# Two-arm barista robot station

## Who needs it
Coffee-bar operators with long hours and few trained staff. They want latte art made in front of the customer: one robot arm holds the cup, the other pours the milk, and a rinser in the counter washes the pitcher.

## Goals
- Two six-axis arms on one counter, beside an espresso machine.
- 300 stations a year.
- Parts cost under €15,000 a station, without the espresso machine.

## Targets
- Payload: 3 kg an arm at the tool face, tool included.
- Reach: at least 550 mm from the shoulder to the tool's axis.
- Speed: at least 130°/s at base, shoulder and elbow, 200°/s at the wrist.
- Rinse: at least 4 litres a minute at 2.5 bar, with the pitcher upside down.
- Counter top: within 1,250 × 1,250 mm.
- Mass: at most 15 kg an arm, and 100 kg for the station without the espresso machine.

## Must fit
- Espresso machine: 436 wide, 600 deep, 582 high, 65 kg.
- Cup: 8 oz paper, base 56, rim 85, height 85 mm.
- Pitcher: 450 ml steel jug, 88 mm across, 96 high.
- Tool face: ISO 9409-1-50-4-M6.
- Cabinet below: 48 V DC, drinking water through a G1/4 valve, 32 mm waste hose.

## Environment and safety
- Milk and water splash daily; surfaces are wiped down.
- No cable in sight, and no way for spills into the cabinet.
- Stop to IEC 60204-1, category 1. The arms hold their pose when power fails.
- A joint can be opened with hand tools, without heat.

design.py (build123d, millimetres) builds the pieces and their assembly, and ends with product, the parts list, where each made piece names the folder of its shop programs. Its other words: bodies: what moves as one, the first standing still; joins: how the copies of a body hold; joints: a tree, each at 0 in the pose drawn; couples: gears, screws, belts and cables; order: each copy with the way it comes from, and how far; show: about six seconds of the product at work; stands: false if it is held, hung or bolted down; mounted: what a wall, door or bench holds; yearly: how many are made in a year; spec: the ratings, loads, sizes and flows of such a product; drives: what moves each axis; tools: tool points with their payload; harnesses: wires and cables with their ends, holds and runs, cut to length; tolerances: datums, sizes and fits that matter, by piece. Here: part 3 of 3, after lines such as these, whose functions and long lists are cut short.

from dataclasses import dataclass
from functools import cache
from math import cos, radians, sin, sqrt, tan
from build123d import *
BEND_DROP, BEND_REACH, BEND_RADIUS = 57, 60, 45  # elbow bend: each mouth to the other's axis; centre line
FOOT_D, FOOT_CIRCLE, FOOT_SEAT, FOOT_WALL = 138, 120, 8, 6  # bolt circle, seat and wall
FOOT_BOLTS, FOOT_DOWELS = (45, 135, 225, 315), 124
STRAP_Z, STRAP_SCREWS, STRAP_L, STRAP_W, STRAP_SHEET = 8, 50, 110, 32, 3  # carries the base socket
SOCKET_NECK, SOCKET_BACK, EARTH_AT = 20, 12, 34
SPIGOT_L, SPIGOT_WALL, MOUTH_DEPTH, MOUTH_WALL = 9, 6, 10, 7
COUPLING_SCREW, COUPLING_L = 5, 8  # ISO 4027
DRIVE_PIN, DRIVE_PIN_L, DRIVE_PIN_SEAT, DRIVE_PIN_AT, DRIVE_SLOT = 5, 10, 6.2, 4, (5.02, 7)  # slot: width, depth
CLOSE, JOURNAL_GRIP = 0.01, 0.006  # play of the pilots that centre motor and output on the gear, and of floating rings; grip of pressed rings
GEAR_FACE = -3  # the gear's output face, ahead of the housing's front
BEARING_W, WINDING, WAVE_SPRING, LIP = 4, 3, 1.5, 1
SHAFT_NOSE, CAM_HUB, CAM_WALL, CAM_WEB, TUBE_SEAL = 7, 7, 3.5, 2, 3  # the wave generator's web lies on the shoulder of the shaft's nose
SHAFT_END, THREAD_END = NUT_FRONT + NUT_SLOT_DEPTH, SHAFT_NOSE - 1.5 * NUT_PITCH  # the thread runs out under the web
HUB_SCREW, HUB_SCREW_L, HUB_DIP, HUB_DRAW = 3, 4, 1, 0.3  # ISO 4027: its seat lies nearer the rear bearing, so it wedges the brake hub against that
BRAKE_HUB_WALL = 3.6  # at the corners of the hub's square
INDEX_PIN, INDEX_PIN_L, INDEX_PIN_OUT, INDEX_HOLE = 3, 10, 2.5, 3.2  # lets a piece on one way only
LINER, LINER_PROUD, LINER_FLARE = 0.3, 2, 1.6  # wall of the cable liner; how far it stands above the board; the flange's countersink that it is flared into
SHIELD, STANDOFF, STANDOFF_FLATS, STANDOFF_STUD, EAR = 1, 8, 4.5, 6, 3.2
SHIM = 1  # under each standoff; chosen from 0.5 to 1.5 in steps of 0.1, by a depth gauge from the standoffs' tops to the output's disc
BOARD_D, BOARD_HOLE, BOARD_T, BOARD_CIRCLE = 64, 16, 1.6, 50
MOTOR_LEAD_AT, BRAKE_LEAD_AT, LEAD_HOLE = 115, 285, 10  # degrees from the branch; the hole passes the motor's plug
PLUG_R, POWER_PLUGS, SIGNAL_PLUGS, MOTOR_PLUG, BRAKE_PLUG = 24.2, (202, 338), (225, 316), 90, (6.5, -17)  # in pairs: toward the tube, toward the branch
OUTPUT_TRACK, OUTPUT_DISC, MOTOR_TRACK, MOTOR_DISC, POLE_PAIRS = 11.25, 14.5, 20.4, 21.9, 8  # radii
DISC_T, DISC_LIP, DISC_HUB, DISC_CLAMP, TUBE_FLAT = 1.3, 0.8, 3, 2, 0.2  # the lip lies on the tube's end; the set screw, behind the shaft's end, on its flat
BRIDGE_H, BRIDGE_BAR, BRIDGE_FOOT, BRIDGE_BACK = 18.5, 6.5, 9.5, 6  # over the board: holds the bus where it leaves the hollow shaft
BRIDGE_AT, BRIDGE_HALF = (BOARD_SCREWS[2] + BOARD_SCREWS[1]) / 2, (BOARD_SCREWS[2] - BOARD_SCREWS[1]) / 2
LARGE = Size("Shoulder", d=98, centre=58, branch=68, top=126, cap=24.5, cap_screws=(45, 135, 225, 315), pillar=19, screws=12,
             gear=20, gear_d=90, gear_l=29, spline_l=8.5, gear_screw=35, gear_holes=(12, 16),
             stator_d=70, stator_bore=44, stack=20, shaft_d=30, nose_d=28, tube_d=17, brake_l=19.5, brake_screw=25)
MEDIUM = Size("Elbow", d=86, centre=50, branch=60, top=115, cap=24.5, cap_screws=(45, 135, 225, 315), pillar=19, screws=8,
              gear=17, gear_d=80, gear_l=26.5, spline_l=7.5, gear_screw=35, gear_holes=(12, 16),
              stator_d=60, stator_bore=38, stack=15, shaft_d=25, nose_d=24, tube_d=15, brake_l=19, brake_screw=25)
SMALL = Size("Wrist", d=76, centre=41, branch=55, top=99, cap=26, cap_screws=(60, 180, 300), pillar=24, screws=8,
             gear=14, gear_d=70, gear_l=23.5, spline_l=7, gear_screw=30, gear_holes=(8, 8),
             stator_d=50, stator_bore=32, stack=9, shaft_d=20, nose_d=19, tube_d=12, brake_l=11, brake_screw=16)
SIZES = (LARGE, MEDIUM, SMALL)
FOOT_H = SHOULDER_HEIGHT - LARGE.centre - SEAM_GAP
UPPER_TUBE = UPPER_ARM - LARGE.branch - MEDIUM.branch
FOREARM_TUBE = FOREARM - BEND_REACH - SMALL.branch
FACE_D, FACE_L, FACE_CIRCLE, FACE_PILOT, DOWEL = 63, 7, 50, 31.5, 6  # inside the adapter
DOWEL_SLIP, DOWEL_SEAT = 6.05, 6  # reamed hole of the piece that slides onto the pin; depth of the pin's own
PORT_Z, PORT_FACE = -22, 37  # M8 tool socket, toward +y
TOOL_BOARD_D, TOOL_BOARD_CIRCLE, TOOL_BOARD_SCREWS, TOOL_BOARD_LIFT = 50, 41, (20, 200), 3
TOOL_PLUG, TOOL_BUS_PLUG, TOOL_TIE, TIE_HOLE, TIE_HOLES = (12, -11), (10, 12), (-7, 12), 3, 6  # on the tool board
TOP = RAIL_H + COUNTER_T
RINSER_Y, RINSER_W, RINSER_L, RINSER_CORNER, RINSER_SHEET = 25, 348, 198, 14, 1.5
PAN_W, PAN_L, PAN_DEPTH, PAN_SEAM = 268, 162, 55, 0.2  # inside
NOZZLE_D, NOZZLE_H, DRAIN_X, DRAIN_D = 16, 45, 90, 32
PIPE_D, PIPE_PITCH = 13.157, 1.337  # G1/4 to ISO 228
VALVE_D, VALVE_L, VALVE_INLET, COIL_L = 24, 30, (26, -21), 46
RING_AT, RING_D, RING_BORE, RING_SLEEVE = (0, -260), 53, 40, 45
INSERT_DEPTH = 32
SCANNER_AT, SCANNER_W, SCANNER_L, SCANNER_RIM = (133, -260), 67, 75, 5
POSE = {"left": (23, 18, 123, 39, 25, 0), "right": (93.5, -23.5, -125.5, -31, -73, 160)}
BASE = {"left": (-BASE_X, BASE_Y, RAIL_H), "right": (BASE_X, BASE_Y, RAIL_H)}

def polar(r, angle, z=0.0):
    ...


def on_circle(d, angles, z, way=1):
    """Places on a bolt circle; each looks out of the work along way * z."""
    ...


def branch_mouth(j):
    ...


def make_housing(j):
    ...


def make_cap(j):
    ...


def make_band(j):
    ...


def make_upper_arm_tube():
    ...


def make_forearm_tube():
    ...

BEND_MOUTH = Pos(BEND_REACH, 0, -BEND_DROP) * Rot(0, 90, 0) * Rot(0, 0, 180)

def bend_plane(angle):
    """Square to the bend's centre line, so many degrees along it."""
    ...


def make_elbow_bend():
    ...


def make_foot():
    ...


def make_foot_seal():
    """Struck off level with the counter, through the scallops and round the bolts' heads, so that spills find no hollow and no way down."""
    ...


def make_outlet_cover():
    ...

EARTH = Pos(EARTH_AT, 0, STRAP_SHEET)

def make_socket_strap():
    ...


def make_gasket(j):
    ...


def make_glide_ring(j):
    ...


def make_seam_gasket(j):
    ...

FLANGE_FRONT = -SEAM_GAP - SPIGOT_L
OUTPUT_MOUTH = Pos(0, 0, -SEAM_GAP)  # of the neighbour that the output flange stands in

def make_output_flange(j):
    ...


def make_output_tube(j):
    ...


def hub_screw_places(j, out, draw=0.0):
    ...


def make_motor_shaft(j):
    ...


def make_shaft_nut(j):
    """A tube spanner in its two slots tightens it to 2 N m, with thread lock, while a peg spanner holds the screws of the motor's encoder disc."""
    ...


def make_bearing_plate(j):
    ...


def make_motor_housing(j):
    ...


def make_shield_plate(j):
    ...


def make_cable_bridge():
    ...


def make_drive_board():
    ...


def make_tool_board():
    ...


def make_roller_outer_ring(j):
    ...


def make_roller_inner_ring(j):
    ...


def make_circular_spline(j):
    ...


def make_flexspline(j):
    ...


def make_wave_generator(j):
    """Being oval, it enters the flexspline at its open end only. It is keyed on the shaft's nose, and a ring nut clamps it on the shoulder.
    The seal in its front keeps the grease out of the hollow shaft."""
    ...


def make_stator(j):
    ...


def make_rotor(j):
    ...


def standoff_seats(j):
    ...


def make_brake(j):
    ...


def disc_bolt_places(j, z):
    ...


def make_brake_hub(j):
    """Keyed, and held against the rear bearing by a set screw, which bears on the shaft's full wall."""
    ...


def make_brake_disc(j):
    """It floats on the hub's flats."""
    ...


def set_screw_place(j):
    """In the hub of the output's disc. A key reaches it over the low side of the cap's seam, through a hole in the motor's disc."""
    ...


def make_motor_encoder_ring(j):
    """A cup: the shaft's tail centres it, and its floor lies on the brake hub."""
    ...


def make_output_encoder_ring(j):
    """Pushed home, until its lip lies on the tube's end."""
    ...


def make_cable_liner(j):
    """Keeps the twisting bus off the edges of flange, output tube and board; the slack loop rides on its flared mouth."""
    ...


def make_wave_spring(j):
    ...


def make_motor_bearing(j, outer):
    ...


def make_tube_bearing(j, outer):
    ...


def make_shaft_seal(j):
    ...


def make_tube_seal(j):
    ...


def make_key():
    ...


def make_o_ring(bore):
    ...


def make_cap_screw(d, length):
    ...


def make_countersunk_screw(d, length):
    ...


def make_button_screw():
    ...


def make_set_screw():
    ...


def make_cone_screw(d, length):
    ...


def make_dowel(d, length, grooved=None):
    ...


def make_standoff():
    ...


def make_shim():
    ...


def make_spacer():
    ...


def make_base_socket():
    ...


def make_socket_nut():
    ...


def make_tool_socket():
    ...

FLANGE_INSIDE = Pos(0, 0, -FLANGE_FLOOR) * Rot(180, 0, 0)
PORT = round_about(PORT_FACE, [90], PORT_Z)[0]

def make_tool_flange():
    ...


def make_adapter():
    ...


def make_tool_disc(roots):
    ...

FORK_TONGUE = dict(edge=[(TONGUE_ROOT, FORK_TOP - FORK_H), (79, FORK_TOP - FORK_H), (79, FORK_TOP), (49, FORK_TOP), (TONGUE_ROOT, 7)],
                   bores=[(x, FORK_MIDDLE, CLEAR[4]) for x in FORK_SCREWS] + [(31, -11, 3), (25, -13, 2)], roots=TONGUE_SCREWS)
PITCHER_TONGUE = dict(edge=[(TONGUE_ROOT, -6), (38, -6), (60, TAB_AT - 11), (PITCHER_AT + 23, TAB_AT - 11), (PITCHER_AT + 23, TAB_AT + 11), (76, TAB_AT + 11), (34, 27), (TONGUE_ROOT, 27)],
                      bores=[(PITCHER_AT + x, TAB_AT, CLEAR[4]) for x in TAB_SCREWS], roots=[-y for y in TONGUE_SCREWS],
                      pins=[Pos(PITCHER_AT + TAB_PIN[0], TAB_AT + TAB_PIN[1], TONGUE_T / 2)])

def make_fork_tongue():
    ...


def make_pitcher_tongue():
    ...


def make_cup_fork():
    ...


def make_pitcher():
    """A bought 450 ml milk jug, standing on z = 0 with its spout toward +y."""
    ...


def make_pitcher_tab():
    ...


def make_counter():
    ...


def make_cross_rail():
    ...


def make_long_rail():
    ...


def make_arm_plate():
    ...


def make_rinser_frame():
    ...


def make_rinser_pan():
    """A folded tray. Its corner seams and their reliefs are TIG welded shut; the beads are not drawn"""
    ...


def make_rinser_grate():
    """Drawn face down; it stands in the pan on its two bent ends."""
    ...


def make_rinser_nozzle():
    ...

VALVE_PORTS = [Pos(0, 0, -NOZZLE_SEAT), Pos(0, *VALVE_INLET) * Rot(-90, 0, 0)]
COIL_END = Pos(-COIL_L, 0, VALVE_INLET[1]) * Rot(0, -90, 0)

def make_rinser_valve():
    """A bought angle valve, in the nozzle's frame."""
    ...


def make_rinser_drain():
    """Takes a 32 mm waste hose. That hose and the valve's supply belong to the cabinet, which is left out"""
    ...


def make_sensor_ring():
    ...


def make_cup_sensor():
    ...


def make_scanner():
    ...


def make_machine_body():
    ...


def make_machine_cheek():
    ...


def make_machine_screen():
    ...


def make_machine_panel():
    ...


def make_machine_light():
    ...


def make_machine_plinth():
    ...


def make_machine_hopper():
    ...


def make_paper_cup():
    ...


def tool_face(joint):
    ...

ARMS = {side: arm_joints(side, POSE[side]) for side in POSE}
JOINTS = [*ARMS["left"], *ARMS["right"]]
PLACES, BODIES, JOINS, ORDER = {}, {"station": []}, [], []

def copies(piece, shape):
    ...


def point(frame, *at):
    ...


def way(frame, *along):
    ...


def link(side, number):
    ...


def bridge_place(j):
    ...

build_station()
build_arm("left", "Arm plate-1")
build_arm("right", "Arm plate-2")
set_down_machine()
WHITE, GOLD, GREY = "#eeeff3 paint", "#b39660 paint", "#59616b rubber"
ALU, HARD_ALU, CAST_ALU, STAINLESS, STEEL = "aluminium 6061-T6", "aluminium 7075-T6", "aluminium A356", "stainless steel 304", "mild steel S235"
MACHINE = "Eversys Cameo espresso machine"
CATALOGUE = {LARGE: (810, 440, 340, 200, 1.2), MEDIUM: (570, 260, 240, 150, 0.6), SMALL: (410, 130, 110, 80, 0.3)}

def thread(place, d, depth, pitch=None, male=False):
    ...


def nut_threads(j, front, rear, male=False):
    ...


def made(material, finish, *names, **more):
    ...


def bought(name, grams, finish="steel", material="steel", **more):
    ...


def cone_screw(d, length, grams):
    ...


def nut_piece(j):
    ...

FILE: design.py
def joint_pieces(j):
    gear_g, motor_g, brake_g, watts, holding = CATALOGUE[j]
    gear = f"strain wave reducer SHG-{j.gear}-100, size {j.gear}, 100:1, hat type with crossed roller bearing"
    motor = f"frameless servo motor {j.stator_d} x {j.stack}, 48 V {watts} W"
    brake = f"spring-applied brake {holding} N m, 48 V 4 W"
    pieces = {
        "flexspline": bought(gear, 0.10 * gear_g),
        "crossed roller outer ring": bought(gear, 0.38 * gear_g, "blackened steel"),
        "crossed roller inner ring": bought(gear, 0.29 * gear_g, threads=[thread(p, 3, 10) for p in on_circle(j.output_circle, j.output_bolts, j.z_race, -1)]),
        "circular spline": bought(gear, 0.12 * gear_g, "blackened steel"),
        "wave generator": bought(gear, 0.11 * gear_g),
        "motor stator": bought(motor, 0.78 * motor_g, "copper"),
        "motor rotor": bought(motor, 0.22 * motor_g, "blackened steel"),
        "brake": bought(brake, 0.85 * brake_g, "blackened steel", threads=[thread(p, 3, STANDOFF_STUD + 0.5) for p in standoff_seats(j)]),
        "brake hub": bought(brake, 0.11 * brake_g, threads=[*[thread(p, HUB_SCREW, BRAKE_HUB_WALL) for p in hub_screw_places(j, BRAKE_HUB_WALL)],
                                                            *[thread(p, 2, 5) for p in disc_bolt_places(j, j.z_hub)]]),
        "brake disc": bought(brake, 0.04 * brake_g),
        # Both are read along the axis. The motor's gives the electrical angle at once, to 15 bits a turn; the output's is absolute, to 18 bits.
        "motor encoder ring": bought(f"magnetic encoder ring, {POLE_PAIRS} pole pairs, ferrite on a steel hub, bore {j.shaft_d}", 18, "blackened steel"),
        "output encoder ring": bought(f"nonius magnetic encoder disc 32/31, poles 1.28, for iC-MU, on a hub, bore {j.tube_d}", 7, "blackened steel",
                                      threads=[thread(set_screw_place(j), 2, DISC_HUB - TUBE_FLAT)]),
        "wave spring": bought(f"wave spring for a {j.shaft_d + 7} bore, free height 3, 40 N at {WAVE_SPRING}", 0.6, material="spring steel"),
        "shaft seal": bought(f"shaft seal {j.nose_d}x{j.shaft_d + 7}x4 FKM with PTFE lip", 1.5, "black rubber", "rubber FKM"),
        "tube seal": bought(f"shaft seal {j.tube_d + 1}x{j.tube_d + 7}x{TUBE_SEAL} NBR, without spring", 0.8, "black rubber", "rubber NBR"),
        "cable liner": bought(f"nylon sleeving {j.tube_d - 2} x {LINER}, cut to length, one end flared hot", j.tube_d / 8, "black plastic", "nylon"),
        "rear O-ring": {"bought": f"ORING {j.rear_o_ring}x1"},
        "front O-ring": {"bought": f"ORING {j.front_o_ring}x1"},
    }
    for kind, bore, outside in (("motor", j.shaft_d, j.shaft_d + 7), ("tube", j.tube_d, j.tube_d + 6)):
        number = 6700 + {12: 1, 15: 2, 17: 3}.get(bore, bore // 5)
        pieces |= {f"{kind} bearing {part} ring": bought(f"ball bearing {number}-2RS C3 {bore}x{outside}x4", bore / 8) for part in ("inner", "outer")}
    named = lambda *parts: [f"{j.name} {part}" for part in parts]
    return ({f"{j.name} {part}": entry for part, entry in pieces.items()}
            | made(CAST_ALU, WHITE, *named("housing")) | made("PC-ABS", GOLD, *named("cap"))
            | made("rubber EPDM", GREY, *named("band")) | made("foam", GREY, *named("gasket", "seam gasket")) | made("PTFE", "#59616b plastic", *named("glide ring"))
            | made(HARD_ALU, "aluminium", *named("output flange")) | made(HARD_ALU, "aluminium", *named("motor shaft"), threads=nut_threads(j, SHAFT_END, THREAD_END, True))
            | made(ALU, "aluminium", *named("motor housing", "bearing plate"))
            | made(STAINLESS, "stainless steel", *named("output tube")) | made("galvanised steel DX51D", "zinc steel", *named("shield plate")))


PIECES = (
    joint_pieces(LARGE) | joint_pieces(MEDIUM) | joint_pieces(SMALL)
    | made(CAST_ALU, WHITE, "Foot", "Elbow bend") | made(ALU, WHITE, "Upper arm tube", "Forearm tube")
    | made("aluminium 5052-H32", WHITE, "Outlet cover") | made("aluminium 5052-H32", "aluminium", "Socket strap")
    | made("FR4", "green plastic", "Drive board", "Tool board") | made(ALU, "aluminium", "Tool flange", "Cup fork")
    | made(ALU, GOLD, "Adapter", "Fork tool disc", "Pitcher tool disc", "Fork tongue", "Pitcher tongue", "Sensor ring")
    | made("galvanised steel DX51D", "zinc steel", "Cable bridge")
    | made(STAINLESS, "stainless steel", "Pitcher tab", "Rinser frame", "Rinser pan", "Rinser grate", "Rinser nozzle", "Rinser drain")
    | made("acrylic", "#dcdcda plastic", "Counter") | made(STEEL, "dark grey paint", "Cross rail", "Long rail", "Arm plate")
    | nut_piece(LARGE) | nut_piece(MEDIUM) | nut_piece(SMALL)
    | {f"Screw M3x{length}, thread lock": {"bought": f"ISO4762 M3x{length}", "finish": "zinc steel"} for length in (6, 10, 16, 20, 25, 30, 35)}
    # Thread lock would crack the caps.
    | {f"Cap screw M3x{length}, nylon patch": {"bought": f"ISO4762 M3x{length}", "finish": "zinc steel"} for length in (20, 25, 35, 40)}
    # Water and milk splash on the feet and the tools.
    | {f"{name}, thread lock": {"bought": f"{screw} A2", "finish": "stainless steel"} for name, screw in (
        ("Outlet screw", "ISO7380 M3x6"), ("Foot bolt", "ISO4762 M8x20"), ("Adapter screw", "ISO4762 M6x14"), ("Disc screw", "ISO10642 M4x12"),
        ("Tongue screw", "ISO10642 M4x16"), ("Fork screw", "ISO10642 M4x20"), ("Pitcher screw", "ISO4762 M4x14"))}
    | {
        "Coupling screw, thread lock": cone_screw(COUPLING_SCREW, COUPLING_L, 0.8),
        "Hub screw, thread lock": cone_screw(HUB_SCREW, HUB_SCREW_L, 0.1),
        "Screw M2x6, thread lock": {"bought": "ISO4762 M2x6 A2", "finish": "stainless steel"},
        "Set screw, thread lock": {"bought": "ISO4026 M2x3"},
        "Earth screw": {"bought": "ISO4762 M4x6", "finish": "zinc steel"},
        "Dowel": {"bought": "ISO2338 6x12"},
        "Drive pin": bought(f"grooved pin ISO 8745 {DRIVE_PIN}x{DRIVE_PIN_L}, stainless", 1.5, "stainless steel", STAINLESS),
        "Index pin": bought(f"grooved pin ISO 8742 {INDEX_PIN}x{INDEX_PIN_L}, stainless", 0.6, "stainless steel", STAINLESS),
        "Standoff": bought(f"hexagon standoff M3 x {STANDOFF}, male-female, {STANDOFF_FLATS} across flats", 1.3, "stainless steel", STAINLESS,
                           threads=[thread(Location(), 3, STANDOFF_STUD, male=True), thread(Pos(0, 0, STANDOFF), 3, STANDOFF_STUD)]),
        "Foot seal": bought("food-grade polyurethane sealant, clear", 22, "clear", "rubber PU"),
        "Shim": bought(f"shim ring DIN 988 3x6x{SHIM}, its thickness chosen at assembly", 0.2),
        "Key": bought("parallel key DIN 6885 A 3x3x6", 0.4),
        "Spacer": bought("aluminium spacer 3.2 x 6 x 3", 0.2, "aluminium", ALU),
        "Base socket": bought("M23 hybrid panel socket, 4 power poles 20 A, earth, 4 screened signal poles, with potted leads", 70, "chrome", "brass",
                              threads=[thread(Location(), SOCKET_NECK, SOCKET_BACK, 1.5, True)]),
        "Socket nut": bought("lock nut M20x1.5", 5, "chrome", "brass", threads=[thread(Pos(0, 0, 3), SOCKET_NECK, 3, 1.5)]),
        "Tool socket": bought("M8 panel socket, 4 poles, with dust cap", 7, "chrome", "brass", threads=[thread(Location(), 8, 8, 1, True)]),
        "Pitcher": bought("milk pitcher 450 ml", 180, "chrome", STAINLESS),
        "Rinser valve": bought("solenoid valve G1/4 for drinking water, normally closed, 24 V 4 W", 140, "stainless steel", STAINLESS,
                               threads=[thread(port, PIPE_D, 12, PIPE_PITCH) for port in VALVE_PORTS]),  # sealed on its thread
        "Cup sensor": bought("photoelectric cup sensor, 40 round, 24 V 0.5 W", 40, "black plastic", "ABS"),
        "Code reader": bought("flush order-code reader, USB 5 V 1 W", 90, "black plastic", "ABS"),
        "Espresso machine body": bought(MACHINE, 54000, "stainless steel", STAINLESS, prop=True),
        "Espresso machine plinth": bought(MACHINE, 4000, "black plastic", prop=True),
        "Espresso machine cheek": bought(MACHINE, 2700, "#d9dce2 paint", ALU, prop=True),
        "Espresso machine screen": bought(MACHINE, 700, "#10151f plastic", "glass", prop=True),
        "Espresso machine panel": bought(MACHINE, 500, "black plastic", "ABS", prop=True),
        "Espresso machine light": bought(MACHINE, 10, "white plastic", "acrylic", prop=True),
        "Espresso machine hopper": bought(MACHINE, 200, "black plastic", "ABS", prop=True),
        "Paper cup": bought("paper cup 8 oz", 8, "white plastic", "card", prop=True),
    }
)

# ---------------------------------------------------------------- axes
# Travel each way from the upright pose, degrees a second, rated and peak N m.
# There are no hard stops: the controller keeps an arm off itself, the counter and the espresso machine.
# Whole turns are counted on each drive board and in the controller, and both keep the count without power; a dead joint is held by its brake.
# The gears are the high-torque series, chosen for J2 and J3; the standard one gives 40 / 82 in size 20 and 24 / 54 in size 17
RATINGS = ((360, 145, 52, 107), (360, 145, 52, 107), (160, 180, 31, 70), (360, 225, 8, 28), (360, 225, 8, 28), (360, 225, 8, 28))
RATIO = 101  # a 100:1 gear with its flexspline held
HINGES, COUPLES, DRIVES = [], [], []
for k in JOINTS:
    travel, speed, rated, peak = RATINGS[k.number - 1]
    drawn, sense = POSE[k.side][k.number - 1], 1 if k.number <= 3 else -1
    line = {"type": "hinge", "at": point(k.housing, 0, 0, k.size.z_race), "axis": way(k.housing, 0, 0, sense)}
    HINGES.append({"name": k.name, "on": link(k.side, k.number - 1), "moves": link(k.side, k.number), "range": [-travel - drawn, travel - drawn], **line})
    HINGES.append({"name": k.rotor_body, "on": k.housing_body, "moves": k.rotor_body, **line})
    COUPLES.append({"follows": k.rotor_body, "drive": k.name, "ratio": -RATIO if k.number <= 2 else RATIO, "between": [k.copies["cam"], k.copies["driven"]], "unit": True})
    DRIVES.append({"joint": k.name, "by": [k.copies["stator"], k.copies["rotor"]], "rated": rated, "peak": peak, "speed": speed, "brake": True})


# ---------------------------------------------------------------- sizes that are held closer than usual
def bores(*points, **more):
    return [{"at": list(at), "size": "H7", **more} for at in points]


def dowel_holes(z):
    return bores((-FOOT_DOWELS / 2, 0, z), (FOOT_DOWELS / 2, 0, z), position=0.02)


def seats(faces=(), **points):
    """Faces that are held to 0.05 along the axis, and turned diameters by their fit, each as (r, z)."""
    return {"features": [*[{"at": [0, r, z], "size": fit} for fit, places in points.items() for r, z in places], *[{"at": [0, r, z], "place": 0.05} for r, z in faces]]}


def joint_seats(j):
    """The bearing seats, the pilots that put motor and output on the gear's axis, and the lengths that set the encoders' gaps."""
    return {f"{j.name} motor shaft": seats([(j.nose_r - 0.6, SHAFT_NOSE), (j.journal_r + 0.5, j.z_floor)], h6=[(j.nose_r, j.z_seal)],
                                           js6=[(j.journal_r, z + 2) for z in (j.z_front, j.z_floor)]),
            f"{j.name} bearing plate": seats([(j.stator_d / 2 + 2, j.z_case)], H6=[(j.bearing_r + CLOSE / 2, j.z_front + 2)],
                                             h6=[(j.race_r - CLOSE / 2, j.z_plate - 1), ((j.stator_d - CLOSE) / 2, j.z_case + 0.6)]),
            f"{j.name} motor housing": seats([(j.bearing_r - 0.5, j.z_floor + BEARING_W), (j.case_r - 2, j.z_brake)], H6=[(j.stator_d / 2, j.z_stack)]),
            f"{j.name} output flange": seats([(j.tube_d / 2 - 0.5, FLANGE_FRONT + 2)], H6=[(j.spline_d / 2, GEAR_FACE + 1)], h7=[(j.spigot_r, FLANGE_FRONT + 1)]),
            f"{j.name} output tube": seats([(j.tube_d / 2 - 0.6, j.z_tube)])}


TOLERANCES = {
    **{piece: entry for j in SIZES for piece, entry in joint_seats(j).items()},
    "Upper arm tube": seats(h7=[(LARGE.spigot_r, 1 - SPIGOT_L), (MEDIUM.spigot_r, UPPER_TUBE + SPIGOT_L - 1)]),
    "Forearm tube": seats(h7=[(SMALL.spigot_r, z) for z in (1 - SPIGOT_L, FOREARM_TUBE + SPIGOT_L - 1)]),
    "Arm plate": {"datums": [[0, FOOT_CIRCLE / 2, 0]], "features": dowel_holes(-3)},
    "Foot": {"datums": [[0, FOOT_D / 2 - 2, 0]], "features": dowel_holes(3) + bores((0, 0, FOOT_H - 2))},
    "Elbow bend": {"features": bores((0, 0, -2), (BEND_REACH - 2, 0, -BEND_DROP))},
    **{f"{j.name} housing": {"features": bores((0, 0, 10), (j.branch - 2, 0, j.centre))} for j in SIZES},
}

# ---------------------------------------------------------------- wiring
# Each arm takes these rails, CAN and earth from its controller in the cabinet, at the base socket:
#   48 V feed A   J1 and J3        slow fuse 6 A   AWG20, Nano-Fit   at rated torque and full speed J1 takes 4.2 A, J3 3.1 A
#   48 V feed B   J2 and J4 to J6  slow fuse 6 A   AWG20, Nano-Fit   J2 takes 4.2 A (8.7 A at its peak), each wrist joint 1 A; AWG22 (6.6 A) beyond J4
#   48 V safe     brakes and gate drivers, 0.55 A   fuse 1 A   AWG26, DF11 and GH
#   48 V logic    controllers, encoders, CAN and the tool socket, 0.35 A   fuse 1 A   AWG26, DF11 and GH
# The feeds lie behind a blocking diode, so braking never lifts the safe rail or the logic's above 48 V.
# The controller holds each feed to 6 A rms and 12 A for a second: 576 W an arm without end, of which a latte takes about 150.
# The stop is of category 1 (IEC 60204-1). The button's safety relay first has the drives ramp to rest, in 0.3 s at most, and hold until their brakes are shut;
# after 0.5 s its delayed contacts open two channels, the contactor of both feeds and the safe rail. If the mains fail, a 48 V buffer module carries the same stop.
# Nothing in the arm can feed the safe rail, so without firmware the springs close all six brakes, whose coils are clamped at 54 V, in about 25 ms,
# and the gates, which have a reservoir, go dead after 0.2 s. A 52 V braking chopper stays on the arm's side of the contactor,
# and the logic stays on and follows the stop. A hold-to-run button gives the safe rail alone, to free one brake at a time with the motors dead.
# The bus runs from board to board as loose, fine-stranded PTFE wires, tied on both sides of each joint; its plugs pass the hollow shafts.
# Ahead of the shafts of J2 and J4 to J6 it lies in a slack loop round the axis, which winds and unwinds with the joint. Of a whole turn, 255 degrees are left
# as twist at J2, 230 at J4 and J5 and 310 at J6: the liner's length alone would bear that, and over the whole run it is under 40% of the wires' limit.
# Its CAN pair is twisted on its own
# On each drive board: J1, J2 power and J5, J6 signals; J3 the motor, from a three-phase bridge; J4 the brake; the output's reader and the motor's Hall sensors lie underneath.
# The tool board gives its socket 24 V 0.3 A through a resetting fuse.
# The cabinet also switches the rinser's valve (24 V 0.2 A), and reads the cup sensor (24 V) and the code reader (USB).
HARNESSES = []
OWN, OTHER = "+48V", "+48V_THROUGH"  # on a board: the feed of its own bridge, and the one that only passes
LOGIC, SAFE = "+48V_LOGIC", "+48V_SAFE"
POWER_PINS = {"tube": (OWN, OTHER, "GND", "GND"), "branch": (OTHER, OWN, "GND", "GND")}

SIGNAL_PINS, TOOL_PINS = (LOGIC, SAFE, "CANH", "CANL"), (LOGIC, "GND", "CANH", "CANL")
# Into each joint: every feed's net on the board before and on this one, its colour and its amps.
FEEDS = (((OWN, OWN, "red", 6), (OTHER, OTHER, "orange", 6)), ((OWN, OTHER, "red", 3.1), (OTHER, OWN, "orange", 6)), ((OTHER, OWN, "red", 3.1), (OWN, OTHER, "orange", 3)),
         ((OTHER, OWN, "orange", 3),), ((OWN, OWN, "orange", 2),), ((OWN, OWN, "orange", 1),))
SIGNALS = (("brown", 0.35), ("violet", 0.55), ("yellow", 0.05), ("green", 0.05))
MOTOR_LEADS = {LARGE: ("AWG20", 5, 85), MEDIUM: ("AWG22", 3.6, 85), SMALL: ("AWG22", 2, 75)}  # wire, amps, free length
BRAKE_LEADS = {LARGE: 65, MEDIUM: 60, SMALL: 50}
BRANCH_TAILS, TUBE_TAILS = {LARGE: (44, 60), MEDIUM: (42, 55), SMALL: (41, 55)}, (15, 19)  # from a tie to the power plug and the signal plug
BUS_LENGTHS, TOOL_TAIL, EARTH_LEAD = (200, 278, 260, 415, 212, 213, 200), 12, 48  # from tie to tie
FEED_WIRES = 4 * ["AWG20"] + 2 * ["AWG22"]
LOOP_R, LOOP_GAP = {LARGE: 22, SMALL: 15}, 4  # of a slack loop; from the output flange to its middle
TOOL_LOOP = ((16, 165, 5), (15, 220, 10), (14, 280, 14), (13, 340, 14), (7, 400, 12))  # over the tool board: radius, angle, height
TOOL_LEADS, SENSOR_LEADS, VALVE_LEAD, VALVE_BEND = 28, 52, 39, 24
ARCH, BUNDLE = 23, 4.2  # of the wires over a board; across the bus


def lead(copy, frame, at, out, row, pitch):
    return {"on": copy, "by": "lead", "at": point(frame, at), "out": way(frame, out), "row": way(frame, row), "pitch": pitch}


def plug(board, ref):
    return {"board": board, "ref": ref}


def wire_joint(k):
    j, h, board = k.size, k.housing, k.copies["board"]
    at = lambda r, angle, z: point(h, polar(r, angle, z))
    side = lambda copy, r, angle, z, pitch: lead(k.copies[copy], h, polar(r, angle, z), polar(1, angle), polar(1, angle + 90), pitch)
    size, amps, length = MOTOR_LEADS[j]
    HARNESSES.append({"name": f"{k.name} motor", "after": board,
                      "ends": {"coil": side("stator", j.stator_d / 2 - 1.5, MOTOR_LEAD_AT, j.z_lead, 1.6), "drive": plug(board, "J3")},
                      "runs": [{"via": ["coil", length, at(j.case_r + 3.5, MOTOR_LEAD_AT, j.z_brake), at(j.case_r + 3, MOTOR_LEAD_AT, j.z_board),
                                        at(PLUG_R + 3, (MOTOR_LEAD_AT + MOTOR_PLUG) / 2, j.z_board + ARCH), "drive"], "cover": "sleeve"}],
                      "wires": [[net, f"coil.{n}", f"drive.{n}", f"{size} PTFE {colour}", amps] for n, (net, colour) in enumerate(zip("UVW", ("brown", "blue", "white")), 1)]})
    HARNESSES.append({"name": f"{k.name} brake", "after": board,
                      "ends": {"coil": side("brake", j.stator_d / 2, BRAKE_LEAD_AT, j.z_brake + 4, 1.2), "drive": plug(board, "J4")},
                      "runs": [["coil", BRAKE_LEADS[j], at(max(j.shield_r, BOARD_D / 2) + 1.5, BRAKE_LEAD_AT, j.z_board), at(24, BRAKE_LEAD_AT, j.z_board + 15), "drive"]],
                      "wires": [[SAFE, "coil.1", "drive.1", "AWG26 PTFE red", 0.1], ["BRAKE", "coil.2", "drive.2", "AWG26 PTFE black", 0.1]]})


@dataclass
class Stub:
    """One end of a stretch of the bus: its plugs, its tie, the runs between them, and the way on from the tie."""

    ends: dict
    holds: dict
    runs: list
    way: list
    pins: tuple = POWER_PINS["tube"]


def board_stub(k, name, refs, tie, tails, points, side):
    ends = {f"{name} {kind}": plug(k.copies["board"], ref) for kind, ref in zip(("power", "signal"), refs)}
    return Stub(ends, {f"{name} tie": tie}, [[f"{name} tie", *tail, end] for end, tail in zip(ends, tails)], [f"{name} tie", *points], POWER_PINS[side])


def through_tube(k, name):
    """From J1 and J5 to the tie on the bridge, over to the axis and out through the hollow output."""
    j, h = k.size, k.housing
    tie = {"tie": k.copies["bridge"], "at": point(h * bridge_place(j), (BRIDGE_H + BUNDLE) / 2, 0, BRIDGE_FOOT / 2), "along": way(h, polar(1, BRIDGE_AT))}
    return board_stub(k, name, ("J1", "J5"), tie, [[length] for length in TUBE_TAILS], [point(h, 0, 0, j.z_board + 5), point(h, 0, 0, FLANGE_FRONT)], "tube")


def through_branch(k, name, looped=False):
    """From J2 and J6 over the board's edge to the tie on the shield plate, and down into the branch."""
    j, h = k.size, k.housing
    tie = {"tie": k.copies["shield"], "at": point(h, j.shield_r + 0.5 + BUNDLE / 2, 0, j.z_shield + 3.6), "along": way(h, 0, 0, 1)}
    if j is SMALL:  # a wrist joint is built with its tail, which is tied before the board covers the lug
        tie["after"] = f"@{k.name} output disc"
    over = ([point(h, polar(PLUG_R + 3, -11, j.z_board + ARCH - 1))], [point(h, PLUG_R, 0, j.z_board + ARCH - 6), point(h, polar(PLUG_R - 7, -24, j.z_board + ARCH - 3))])
    tails = [[length, *points] for length, points in zip(BRANCH_TAILS[j], over)]
    return board_stub(k, name, ("J2", "J6"), tie, tails, slack_loop(k) if looped else [point(h, j.case_r + 6, 0, j.centre + 6)], "branch")


def slack_loop(k):
    """In the branch: three quarters of a turn between the gear's seat and the neighbour's flange, then back over the motor and into the hollow shaft."""
    j, r = k.size, LOOP_R[k.size]
    face = k.housing * branch_mouth(j) * Pos(0, 0, -SPIGOT_L)
    turn = [polar(r, angle, -LOOP_GAP) for angle in (-90, -40, 10, 60)]
    return [point(face, p) for p in (polar(0.8 * r, -135, -3 * LOOP_GAP), *turn, polar(0.85 * r, 97, -2.8 * LOOP_GAP), polar(0.35 * r, 115, -3 * LOOP_GAP), (0, 0, -1.5 * LOOP_GAP))]


def wire_bus(name, after, first, last, length, between, wires, **cover):
    HARNESSES.append({"name": name, "after": "@" + after, "ends": first.ends | last.ends, "holds": first.holds | last.holds, "wires": wires,
                      "runs": [{"via": [first.way[0], length, *first.way[1:], *between, *last.way[::-1]], **cover}, *first.runs, *last.runs]})


def wire_arm(side):
    k1, k2, k3, k4, k5, k6 = arm = ARMS[side]
    under, bend = Pos(*BASE[side]) * Pos(0, 0, STRAP_Z - STRAP_SHEET), k3.output * OUTPUT_MOUTH
    potted = lambda x: lead(k1.copies["socket"], under, (x, 0, SOCKET_BACK), (0, 0, 1), (0, 1, 0), 1.4)
    forearm = [point(bend, bend_plane(45).origin), point(bend * BEND_MOUTH, 0, 0, 0), point(bend * BEND_MOUTH, 0, 0, FOREARM_TUBE)]
    stretches = [
        (Stub({"socket": potted(0)}, {}, [], ["socket"]), [], through_tube(k1, "out"), f"{side} inlet"),
        (through_branch(k1, "in", looped=True), [], through_tube(k2, "out"), k2.name),
        (through_branch(k2, "in"), [], through_branch(k3, "out"), k3.name),
        (through_tube(k3, "in"), forearm, through_branch(k4, "out"), k4.name),  # it follows a draw cord through bend and forearm
        (through_tube(k4, "in"), [], through_branch(k5, "out", looped=True), k5.name),
        (through_tube(k5, "in"), [], through_branch(k6, "out", looped=True), k6.name),
    ]
    for number, ((first, between, last, after), feeds, size, length) in enumerate(zip(stretches, FEEDS, FEED_WIRES, BUS_LENGTHS), 1):
        power, signal, skip = ("in power", "in signal", 0) if number > 1 else ("socket", "socket", 4)
        wires = [[net, f"{signal}.{skip + n}", f"out signal.{n}", f"AWG26 PTFE flex {colour}", amps] for n, (net, (colour, amps)) in enumerate(zip(SIGNAL_PINS, SIGNALS), 1)]
        for n, (before, here, colour, amps) in enumerate(feeds, 3):
            wires += [[here if here == before else f"{before}>{here}", f"{power}.{first.pins.index(before) + 1}", f"out power.{last.pins.index(here) + 1}", f"{size} PTFE flex {colour}", amps],
                      ["GND", f"{power}.{n}", f"out power.{n}", f"{size} PTFE flex black", sum(feed[3] for feed in feeds) / len(feeds)]]
        wire_bus(f"{side} bus {number}", after, first, last, length, between, wires, **({"cover": "braid"} if after == k3.name else {}))  # the upper arm's crosses no joint
    top = tool_face(k6) * FLANGE_INSIDE * Pos(0, 0, TOOL_BOARD_LIFT + BOARD_T)
    tool = Stub({"tool": plug(k6.copies["tool_board"], "J1")}, {"tool tie": {"tie": k6.copies["tool_board"], "at": point(top, *TOOL_TIE, 1.5), "along": way(top, 1, 0, 0)}},
                [["tool tie", TOOL_TAIL, "tool"]], ["tool tie", *[point(top, polar(*p)) for p in TOOL_LOOP]])
    wire_bus(f"{side} bus 7", k6.name, through_tube(k6, "in"), tool, BUS_LENGTHS[6], [],
             [[net, "in power.3" if net == "GND" else f"in signal.{n}", f"tool.{n}", f"AWG26 PTFE flex {colour}", amps]
              for n, (net, (colour, amps)) in enumerate(zip(TOOL_PINS, (("brown", 0.2), ("black", 0.2), *SIGNALS[2:])), 1)])
    HARNESSES.append({"name": f"{side} earth", "after": k1.copies["earth"], "runs": [["socket", EARTH_LEAD, point(under, 16, 16, SOCKET_BACK + 8), "screw"]],
                      "ends": {"socket": potted(7), "screw": {"on": k1.copies["earth"], "by": "ring M4", "at": point(under * EARTH, 0, 0, 0), "out": [-0.6, 0.8, 0], "row": [0, 0, 1]}},
                      "wires": [["PE", "socket.1", "screw.1", "AWG18 PTFE green-yellow"]]})
    for k in arm:
        wire_joint(k)
    face, pins = tool_face(k6), (("+24V_TOOL", "brown"), ("TOOL_IN", "white"), ("GND", "blue"), ("TOOL_OUT", "black"))
    HARNESSES.append({"name": f"{side} tool socket", "after": k6.copies["tool_socket"],
                      "ends": {"socket": lead(k6.copies["tool_socket"], face * PORT, (0, 0, -8), (0, 0, -1), (0, 1, 0), 1.2),
                               "board": plug(k6.copies["tool_board"], "J2") | {"fitted_in_place": True}},
                      "runs": [["socket", TOOL_LEADS, point(face, 4, 19, PORT_Z - 8), "board"]],
                      "wires": [[net, f"socket.{n}", f"board.{n}", f"AWG26 PTFE {colour}", 0.3] for n, (net, colour) in enumerate(pins, 1)]})


def wire_unit(copy, outlet, kind, length=SENSOR_LEADS, end=(0, 0, 2 - SENSOR_LEADS)):
    """The lead of a unit under the counter, which leaves along the outlet's z and goes on down into the cabinet."""
    HARNESSES.append({"name": copy[:-2].lower(), "after": copy, "runs": [["unit", length, "cabinet"]],
                      "ends": {"unit": lead(copy, outlet, (0, 0, 0), (0, 0, 1), (1, 0, 0), 1),
                               "cabinet": {"by": "open", "at": point(Pos(*end) * outlet, 0, 0, 0), "out": [0, 0, 1]}},
                      "cables": [{"kind": kind, "d": 4, "from": "unit", "to": "cabinet", "amps": 0.2}]})


wire_arm("left")
wire_arm("right")
wire_unit("Rinser valve-1", PLACES["Rinser valve"][0] * COIL_END, "2x0.34 cable", VALVE_LEAD, (-VALVE_BEND, 0, -VALVE_BEND))
wire_unit("Cup sensor-1", Pos(*RING_AT, TOP - INSERT_DEPTH) * Rot(180, 0, 0), "3x0.25 sensor cable")
wire_unit("Code reader-1", Pos(*SCANNER_AT, TOP - INSERT_DEPTH) * Rot(180, 0, 0), "USB cable")

# ---------------------------------------------------------------- one latte
CUP_UP, CUP_READY, CUP_BREW, CUP_POUR, CUP_FILL = (17, -7, 122, 65, 12), (50, -21, 126, 75, 10), (90, 13, 95, 72, 35), (75, -12, 137, 55, 75), (67, -7, 137, 50, 67)
JUG_UP, JUG_READY, JUG_UNDER, JUG_FROTH, JUG_POUR = (93, -1, -115, -64, -74), (123, 22, -133, -69, -42), (79, 12, -128, -64, -71), (79, 18, -110, -88, -71), (116, 10, -108, -82, -79)
JUG_OVER = (136, 26, -119, -87, -29)  # lifts the pitcher's heel over the cup's rim
CUP_HOME, JUG_HOME = POSE["left"][:5], POSE["right"][:5]
LATTE = (  # seconds; the cup arm and its J6; the pitcher arm and its J6
    (0.6, CUP_UP, 0, JUG_UP, 160), (0.9, CUP_READY, 0, JUG_READY, 0), (0.7, CUP_BREW, 0, JUG_UNDER, 0), (0.5, CUP_BREW, 0, JUG_FROTH, 0),
    (0.4, CUP_BREW, 0, JUG_UNDER, 0), (0.6, CUP_READY, 0, JUG_READY, 0), (0.5, CUP_POUR, 20, JUG_OVER, 0), (0.5, CUP_POUR, 20, JUG_POUR, 0),
    (0.5, CUP_POUR, 10, JUG_POUR, 55), (0.6, CUP_FILL, 0, JUG_POUR, 80), (0.6, CUP_FILL, 0, JUG_POUR, 0), (0.7, CUP_UP, 0, JUG_UP, -20),
    (1.2, CUP_HOME, 0, JUG_UP, -200), (0.5, CUP_HOME, 0, JUG_HOME, -200),
)
SHOW = [{"move": {k.name: angle - POSE[k.side][k.number - 1] for k, angle in zip(JOINTS, (*cup, tilt, *jug, pour))}, "seconds": seconds}
        for seconds, cup, tilt, jug, pour in LATTE]

if __name__ == "__main__":
    assembly = Compound(children=[
        *copies("Counter", make_counter()),  # Counter
        *copies("Cross rail", make_cross_rail()),  # Cross rail
        *copies("Long rail", make_long_rail()),  # Long rail
        *copies("Arm plate", make_arm_plate()),  # Arm plate
        *copies("Rinser frame", make_rinser_frame()),  # Rinser frame
        *copies("Rinser pan", make_rinser_pan()),  # Rinser pan
        *copies("Rinser grate", make_rinser_grate()),  # Rinser grate
        *copies("Rinser nozzle", make_rinser_nozzle()),  # Rinser nozzle
        *copies("Rinser valve", make_rinser_valve()),  # Rinser valve
        *copies("Rinser drain", make_rinser_drain()),  # Rinser drain
        *copies("Sensor ring", make_sensor_ring()),  # Sensor ring
        *copies("Cup sensor", make_cup_sensor()),  # Cup sensor
        *copies("Code reader", make_scanner()),  # Code reader
        *copies("Foot", make_foot()),  # Foot
        *copies("Foot seal", make_foot_seal()),  # Foot seal
        *copies("Outlet cover", make_outlet_cover()),  # Outlet cover
        *copies("Socket strap", make_socket_strap()),  # Socket strap
        *copies("Base socket", make_base_socket()),  # Base socket
        *copies("Socket nut", make_socket_nut()),  # Socket nut
        *copies("Upper arm tube", make_upper_arm_tube()),  # Upper arm tube
        *copies("Elbow bend", make_elbow_bend()),  # Elbow bend
        *copies("Forearm tube", make_forearm_tube()),  # Forearm tube
        *copies("Shoulder housing", make_housing(LARGE)),  # Shoulder housing
        *copies("Shoulder cap", make_cap(LARGE)),  # Shoulder cap
        *copies("Shoulder gasket", make_gasket(LARGE)),  # Shoulder gasket
        *copies("Shoulder band", make_band(LARGE)),  # Shoulder band
        *copies("Shoulder glide ring", make_glide_ring(LARGE)),  # Shoulder glide ring
        *copies("Shoulder seam gasket", make_seam_gasket(LARGE)),  # Shoulder seam gasket
        *copies("Shoulder output flange", make_output_flange(LARGE)),  # Shoulder output flange
        *copies("Shoulder output tube", make_output_tube(LARGE)),  # Shoulder output tube
        *copies("Shoulder motor shaft", make_motor_shaft(LARGE)),  # Shoulder motor shaft
        *copies("Shoulder shaft nut, thread lock", make_shaft_nut(LARGE)),  # Shoulder shaft nut, thread lock
        *copies("Shoulder bearing plate", make_bearing_plate(LARGE)),  # Shoulder bearing plate
        *copies("Shoulder motor housing", make_motor_housing(LARGE)),  # Shoulder motor housing
        *copies("Shoulder shield plate", make_shield_plate(LARGE)),  # Shoulder shield plate
        *copies("Shoulder flexspline", make_flexspline(LARGE)),  # Shoulder flexspline
        *copies("Shoulder circular spline", make_circular_spline(LARGE)),  # Shoulder circular spline
        *copies("Shoulder wave generator", make_wave_generator(LARGE)),  # Shoulder wave generator
        *copies("Shoulder crossed roller outer ring", make_roller_outer_ring(LARGE)),  # Shoulder crossed roller outer ring
        *copies("Shoulder crossed roller inner ring", make_roller_inner_ring(LARGE)),  # Shoulder crossed roller inner ring
        *copies("Shoulder motor stator", make_stator(LARGE)),  # Shoulder motor stator
        *copies("Shoulder motor rotor", make_rotor(LARGE)),  # Shoulder motor rotor
        *copies("Shoulder brake", make_brake(LARGE)),  # Shoulder brake
        *copies("Shoulder brake disc", make_brake_disc(LARGE)),  # Shoulder brake disc
        *copies("Shoulder brake hub", make_brake_hub(LARGE)),  # Shoulder brake hub
        *copies("Shoulder wave spring", make_wave_spring(LARGE)),  # Shoulder wave spring
        *copies("Shoulder motor encoder ring", make_motor_encoder_ring(LARGE)),  # Shoulder motor encoder ring
        *copies("Shoulder output encoder ring", make_output_encoder_ring(LARGE)),  # Shoulder output encoder ring
        *copies("Shoulder shaft seal", make_shaft_seal(LARGE)),  # Shoulder shaft seal
        *copies("Shoulder tube seal", make_tube_seal(LARGE)),  # Shoulder tube seal
        *copies("Shoulder cable liner", make_cable_liner(LARGE)),  # Shoulder cable liner
        *copies("Shoulder motor bearing inner ring", make_motor_bearing(LARGE, outer=False)),  # Shoulder motor bearing inner ring
        *copies("Shoulder motor bearing outer ring", make_motor_bearing(LARGE, outer=True)),  # Shoulder motor bearing outer ring
        *copies("Shoulder tube bearing inner ring", make_tube_bearing(LARGE, outer=False)),  # Shoulder tube bearing inner ring
        *copies("Shoulder tube bearing outer ring", make_tube_bearing(LARGE, outer=True)),  # Shoulder tube bearing outer ring
        *copies("Shoulder front O-ring", make_o_ring(LARGE.front_o_ring)),  # Shoulder front O-ring
        *copies("Shoulder rear O-ring", make_o_ring(LARGE.rear_o_ring)),  # Shoulder rear O-ring
        *copies("Elbow housing", make_housing(MEDIUM)),  # Elbow housing
        *copies("Elbow cap", make_cap(MEDIUM)),  # Elbow cap
        *copies("Elbow gasket", make_gasket(MEDIUM)),  # Elbow gasket
        *copies("Elbow band", make_band(MEDIUM)),  # Elbow band
        *copies("Elbow glide ring", make_glide_ring(MEDIUM)),  # Elbow glide ring
        *copies("Elbow seam gasket", make_seam_gasket(MEDIUM)),  # Elbow seam gasket
        *copies("Elbow output flange", make_output_flange(MEDIUM)),  # Elbow output flange
        *copies("Elbow output tube", make_output_tube(MEDIUM)),  # Elbow output tube
        *copies("Elbow motor shaft", make_motor_shaft(MEDIUM)),  # Elbow motor shaft
        *copies("Elbow shaft nut, thread lock", make_shaft_nut(MEDIUM)),  # Elbow shaft nut, thread lock
        *copies("Elbow bearing plate", make_bearing_plate(MEDIUM)),  # Elbow bearing plate
        *copies("Elbow motor housing", make_motor_housing(MEDIUM)),  # Elbow motor housing
        *copies("Elbow shield plate", make_shield_plate(MEDIUM)),  # Elbow shield plate
        *copies("Elbow flexspline", make_flexspline(MEDIUM)),  # Elbow flexspline
        *copies("Elbow circular spline", make_circular_spline(MEDIUM)),  # Elbow circular spline
        *copies("Elbow wave generator", make_wave_generator(MEDIUM)),  # Elbow wave generator
        *copies("Elbow crossed roller outer ring", make_roller_outer_ring(MEDIUM)),  # Elbow crossed roller outer ring
        *copies("Elbow crossed roller inner ring", make_roller_inner_ring(MEDIUM)),  # Elbow crossed roller inner ring
        *copies("Elbow motor stator", make_stator(MEDIUM)),  # Elbow motor stator
        *copies("Elbow motor rotor", make_rotor(MEDIUM)),  # Elbow motor rotor
        *copies("Elbow brake", make_brake(MEDIUM)),  # Elbow brake
        *copies("Elbow brake disc", make_brake_disc(MEDIUM)),  # Elbow brake disc
        *copies("Elbow brake hub", make_brake_hub(MEDIUM)),  # Elbow brake hub
        *copies("Elbow wave spring", make_wave_spring(MEDIUM)),  # Elbow wave spring
        *copies("Elbow motor encoder ring", make_motor_encoder_ring(MEDIUM)),  # Elbow motor encoder ring
        *copies("Elbow output encoder ring", make_output_encoder_ring(MEDIUM)),  # Elbow output encoder ring
        *copies("Elbow shaft seal", make_shaft_seal(MEDIUM)),  # Elbow shaft seal
        *copies("Elbow tube seal", make_tube_seal(MEDIUM)),  # Elbow tube seal
        *copies("Elbow cable liner", make_cable_liner(MEDIUM)),  # Elbow cable liner
        *copies("Elbow motor bearing inner ring", make_motor_bearing(MEDIUM, outer=False)),  # Elbow motor bearing inner ring
        *copies("Elbow motor bearing outer ring", make_motor_bearing(MEDIUM, outer=True)),  # Elbow motor bearing outer ring
        *copies("Elbow tube bearing inner ring", make_tube_bearing(MEDIUM, outer=False)),  # Elbow tube bearing inner ring
        *copies("Elbow tube bearing outer ring", make_tube_bearing(MEDIUM, outer=True)),  # Elbow tube bearing outer ring
        *copies("Elbow front O-ring", make_o_ring(MEDIUM.front_o_ring)),  # Elbow front O-ring
        *copies("Elbow rear O-ring", make_o_ring(MEDIUM.rear_o_ring)),  # Elbow rear O-ring
        *copies("Wrist housing", make_housing(SMALL)),  # Wrist housing
        *copies("Wrist cap", make_cap(SMALL)),  # Wrist cap
        *copies("Wrist gasket", make_gasket(SMALL)),  # Wrist gasket
        *copies("Wrist band", make_band(SMALL)),  # Wrist band
        *copies("Wrist glide ring", make_glide_ring(SMALL)),  # Wrist glide ring
        *copies("Wrist seam gasket", make_seam_gasket(SMALL)),  # Wrist seam gasket
        *copies("Wrist output flange", make_output_flange(SMALL)),  # Wrist output flange
        *copies("Wrist output tube", make_output_tube(SMALL)),  # Wrist output tube
        *copies("Wrist motor shaft", make_motor_shaft(SMALL)),  # Wrist motor shaft
        *copies("Wrist shaft nut, thread lock", make_shaft_nut(SMALL)),  # Wrist shaft nut, thread lock
        *copies("Wrist bearing plate", make_bearing_plate(SMALL)),  # Wrist bearing plate
        *copies("Wrist motor housing", make_motor_housing(SMALL)),  # Wrist motor housing
        *copies("Wrist shield plate", make_shield_plate(SMALL)),  # Wrist shield plate
        *copies("Wrist flexspline", make_flexspline(SMALL)),  # Wrist flexspline
        *copies("Wrist circular spline", make_circular_spline(SMALL)),  # Wrist circular spline
        *copies("Wrist wave generator", make_wave_generator(SMALL)),  # Wrist wave generator
        *copies("Wrist crossed roller outer ring", make_roller_outer_ring(SMALL)),  # Wrist crossed roller outer ring
        *copies("Wrist crossed roller inner ring", make_roller_inner_ring(SMALL)),  # Wrist crossed roller inner ring
        *copies("Wrist motor stator", make_stator(SMALL)),  # Wrist motor stator
        *copies("Wrist motor rotor", make_rotor(SMALL)),  # Wrist motor rotor
        *copies("Wrist brake", make_brake(SMALL)),  # Wrist brake
        *copies("Wrist brake disc", make_brake_disc(SMALL)),  # Wrist brake disc
        *copies("Wrist brake hub", make_brake_hub(SMALL)),  # Wrist brake hub
        *copies("Wrist wave spring", make_wave_spring(SMALL)),  # Wrist wave spring
        *copies("Wrist motor encoder ring", make_motor_encoder_ring(SMALL)),  # Wrist motor encoder ring
        *copies("Wrist output encoder ring", make_output_encoder_ring(SMALL)),  # Wrist output encoder ring
        *copies("Wrist shaft seal", make_shaft_seal(SMALL)),  # Wrist shaft seal
        *copies("Wrist tube seal", make_tube_seal(SMALL)),  # Wrist tube seal
        *copies("Wrist cable liner", make_cable_liner(SMALL)),  # Wrist cable liner
        *copies("Wrist motor bearing inner ring", make_motor_bearing(SMALL, outer=False)),  # Wrist motor bearing inner ring
        *copies("Wrist motor bearing outer ring", make_motor_bearing(SMALL, outer=True)),  # Wrist motor bearing outer ring
        *copies("Wrist tube bearing inner ring", make_tube_bearing(SMALL, outer=False)),  # Wrist tube bearing inner ring
        *copies("Wrist tube bearing outer ring", make_tube_bearing(SMALL, outer=True)),  # Wrist tube bearing outer ring
        *copies("Wrist front O-ring", make_o_ring(SMALL.front_o_ring)),  # Wrist front O-ring
        *copies("Wrist rear O-ring", make_o_ring(SMALL.rear_o_ring)),  # Wrist rear O-ring
        *copies("Drive board", make_drive_board()),  # Drive board
        *copies("Standoff", make_standoff()),  # Standoff
        *copies("Shim", make_shim()),  # Shim
        *copies("Cable bridge", make_cable_bridge()),  # Cable bridge
        *copies("Key", make_key()),  # Key
        *copies("Tool flange", make_tool_flange()),  # Tool flange
        *copies("Tool board", make_tool_board()),  # Tool board
        *copies("Spacer", make_spacer()),  # Spacer
        *copies("Tool socket", make_tool_socket()),  # Tool socket
        *copies("Adapter", make_adapter()),  # Adapter
        *copies("Fork tool disc", make_tool_disc(FORK_TONGUE["roots"])),  # Fork tool disc
        *copies("Pitcher tool disc", make_tool_disc(PITCHER_TONGUE["roots"])),  # Pitcher tool disc
        *copies("Fork tongue", make_fork_tongue()),  # Fork tongue
        *copies("Cup fork", make_cup_fork()),  # Cup fork
        *copies("Pitcher tongue", make_pitcher_tongue()),  # Pitcher tongue
        *copies("Pitcher tab", make_pitcher_tab()),  # Pitcher tab
        *copies("Pitcher", make_pitcher()),  # Pitcher
        *copies("Screw M3x6, thread lock", make_cap_screw(3, 6)),  # Screw M3x6, thread lock
        *copies("Screw M3x10, thread lock", make_cap_screw(3, 10)),  # Screw M3x10, thread lock
        *copies("Screw M3x16, thread lock", make_cap_screw(3, 16)),  # Screw M3x16, thread lock
        *copies("Screw M3x20, thread lock", make_cap_screw(3, 20)),  # Screw M3x20, thread lock
        *copies("Screw M3x25, thread lock", make_cap_screw(3, 25)),  # Screw M3x25, thread lock
        *copies("Screw M3x30, thread lock", make_cap_screw(3, 30)),  # Screw M3x30, thread lock
        *copies("Screw M3x35, thread lock", make_cap_screw(3, 35)),  # Screw M3x35, thread lock
        *copies("Cap screw M3x20, nylon patch", make_cap_screw(3, 20)),  # Cap screw M3x20, nylon patch
        *copies("Cap screw M3x25, nylon patch", make_cap_screw(3, 25)),  # Cap screw M3x25, nylon patch
        *copies("Cap screw M3x35, nylon patch", make_cap_screw(3, 35)),  # Cap screw M3x35, nylon patch
        *copies("Cap screw M3x40, nylon patch", make_cap_screw(3, 40)),  # Cap screw M3x40, nylon patch
        *copies("Coupling screw, thread lock", make_cone_screw(COUPLING_SCREW, COUPLING_L)),  # Coupling screw, thread lock
        *copies("Hub screw, thread lock", make_cone_screw(HUB_SCREW, HUB_SCREW_L)),  # Hub screw, thread lock
        *copies("Screw M2x6, thread lock", make_cap_screw(2, 6)),  # Screw M2x6, thread lock
        *copies("Outlet screw, thread lock", make_button_screw()),  # Outlet screw, thread lock
        *copies("Foot bolt, thread lock", make_cap_screw(8, 20)),  # Foot bolt, thread lock
        *copies("Adapter screw, thread lock", make_cap_screw(6, 14)),  # Adapter screw, thread lock
        *copies("Disc screw, thread lock", make_countersunk_screw(4, 12)),  # Disc screw, thread lock
        *copies("Tongue screw, thread lock", make_countersunk_screw(4, 16)),  # Tongue screw, thread lock
        *copies("Fork screw, thread lock", make_countersunk_screw(4, 20)),  # Fork screw, thread lock
        *copies("Pitcher screw, thread lock", make_cap_screw(4, 14)),  # Pitcher screw, thread lock
        *copies("Set screw, thread lock", make_set_screw()),  # Set screw, thread lock
        *copies("Earth screw", make_cap_screw(4, 6)),  # Earth screw
        *copies("Dowel", make_dowel(DOWEL, 2 * DOWEL_SEAT)),  # Dowel
        *copies("Drive pin", make_dowel(DRIVE_PIN, DRIVE_PIN_L, (1, DRIVE_PIN_L / 2))),  # Drive pin
        *copies("Index pin", make_dowel(INDEX_PIN, INDEX_PIN_L, (INDEX_PIN_L / 3, 2 * INDEX_PIN_L / 3))),  # Index pin
        *copies("Espresso machine body", make_machine_body()),  # Espresso machine body
        *copies("Espresso machine plinth", make_machine_plinth()),  # Espresso machine plinth
        *copies("Espresso machine cheek", make_machine_cheek()),  # Espresso machine cheek
        *copies("Espresso machine screen", make_machine_screen()),  # Espresso machine screen
        *copies("Espresso machine panel", make_machine_panel()),  # Espresso machine panel
        *copies("Espresso machine light", make_machine_light()),  # Espresso machine light
        *copies("Espresso machine hopper", make_machine_hopper()),  # Espresso machine hopper
        *copies("Paper cup", make_paper_cup()),  # Paper cup
    ])

product = {
    "name": "Barista robot: two six-axis collaborative robot arms",
    "yearly": 300,
    "pieces": PIECES,
    "bodies": BODIES,
    "joins": JOINS,
    "joints": HINGES,
    "couples": COUPLES,
    "drives": DRIVES,
    "tools": [{"on": arm[5].copies["tool_flange"], "at": point(tool_face(arm[5]), 0, 0, 0), "payload_kg": 3} for arm in ARMS.values()],
    "tolerances": TOLERANCES,
    "harnesses": HARNESSES,
    "order": ORDER,
    "show": SHOW,
    "stands": False,
    "mounted": ["Cross rail-1", "Cross rail-2"],  # they are welded into the frame of the cabinet, which is left out
    # Two arms of 13 kg; tools (1 kg) and counter with deck and rinser (55 kg) are estimates.
    "spec": {"grams": 82000, "volts": 48, "watts": 300, "mates": [["Tool flange-1", "PCD 50"], ["Tool flange-2", "PCD 50"], ["Rinser valve-1", "G1/4"]],
             "flows": [{"of": "water", "bar": 2.5, "in": [0, RINSER_Y + VALVE_INLET[0] - 1, TOP - PAN_DEPTH + VALVE_INLET[1]],
                        "out": [0, RINSER_Y, TOP - PAN_DEPTH + NOZZLE_H - 0.5]}]},
}
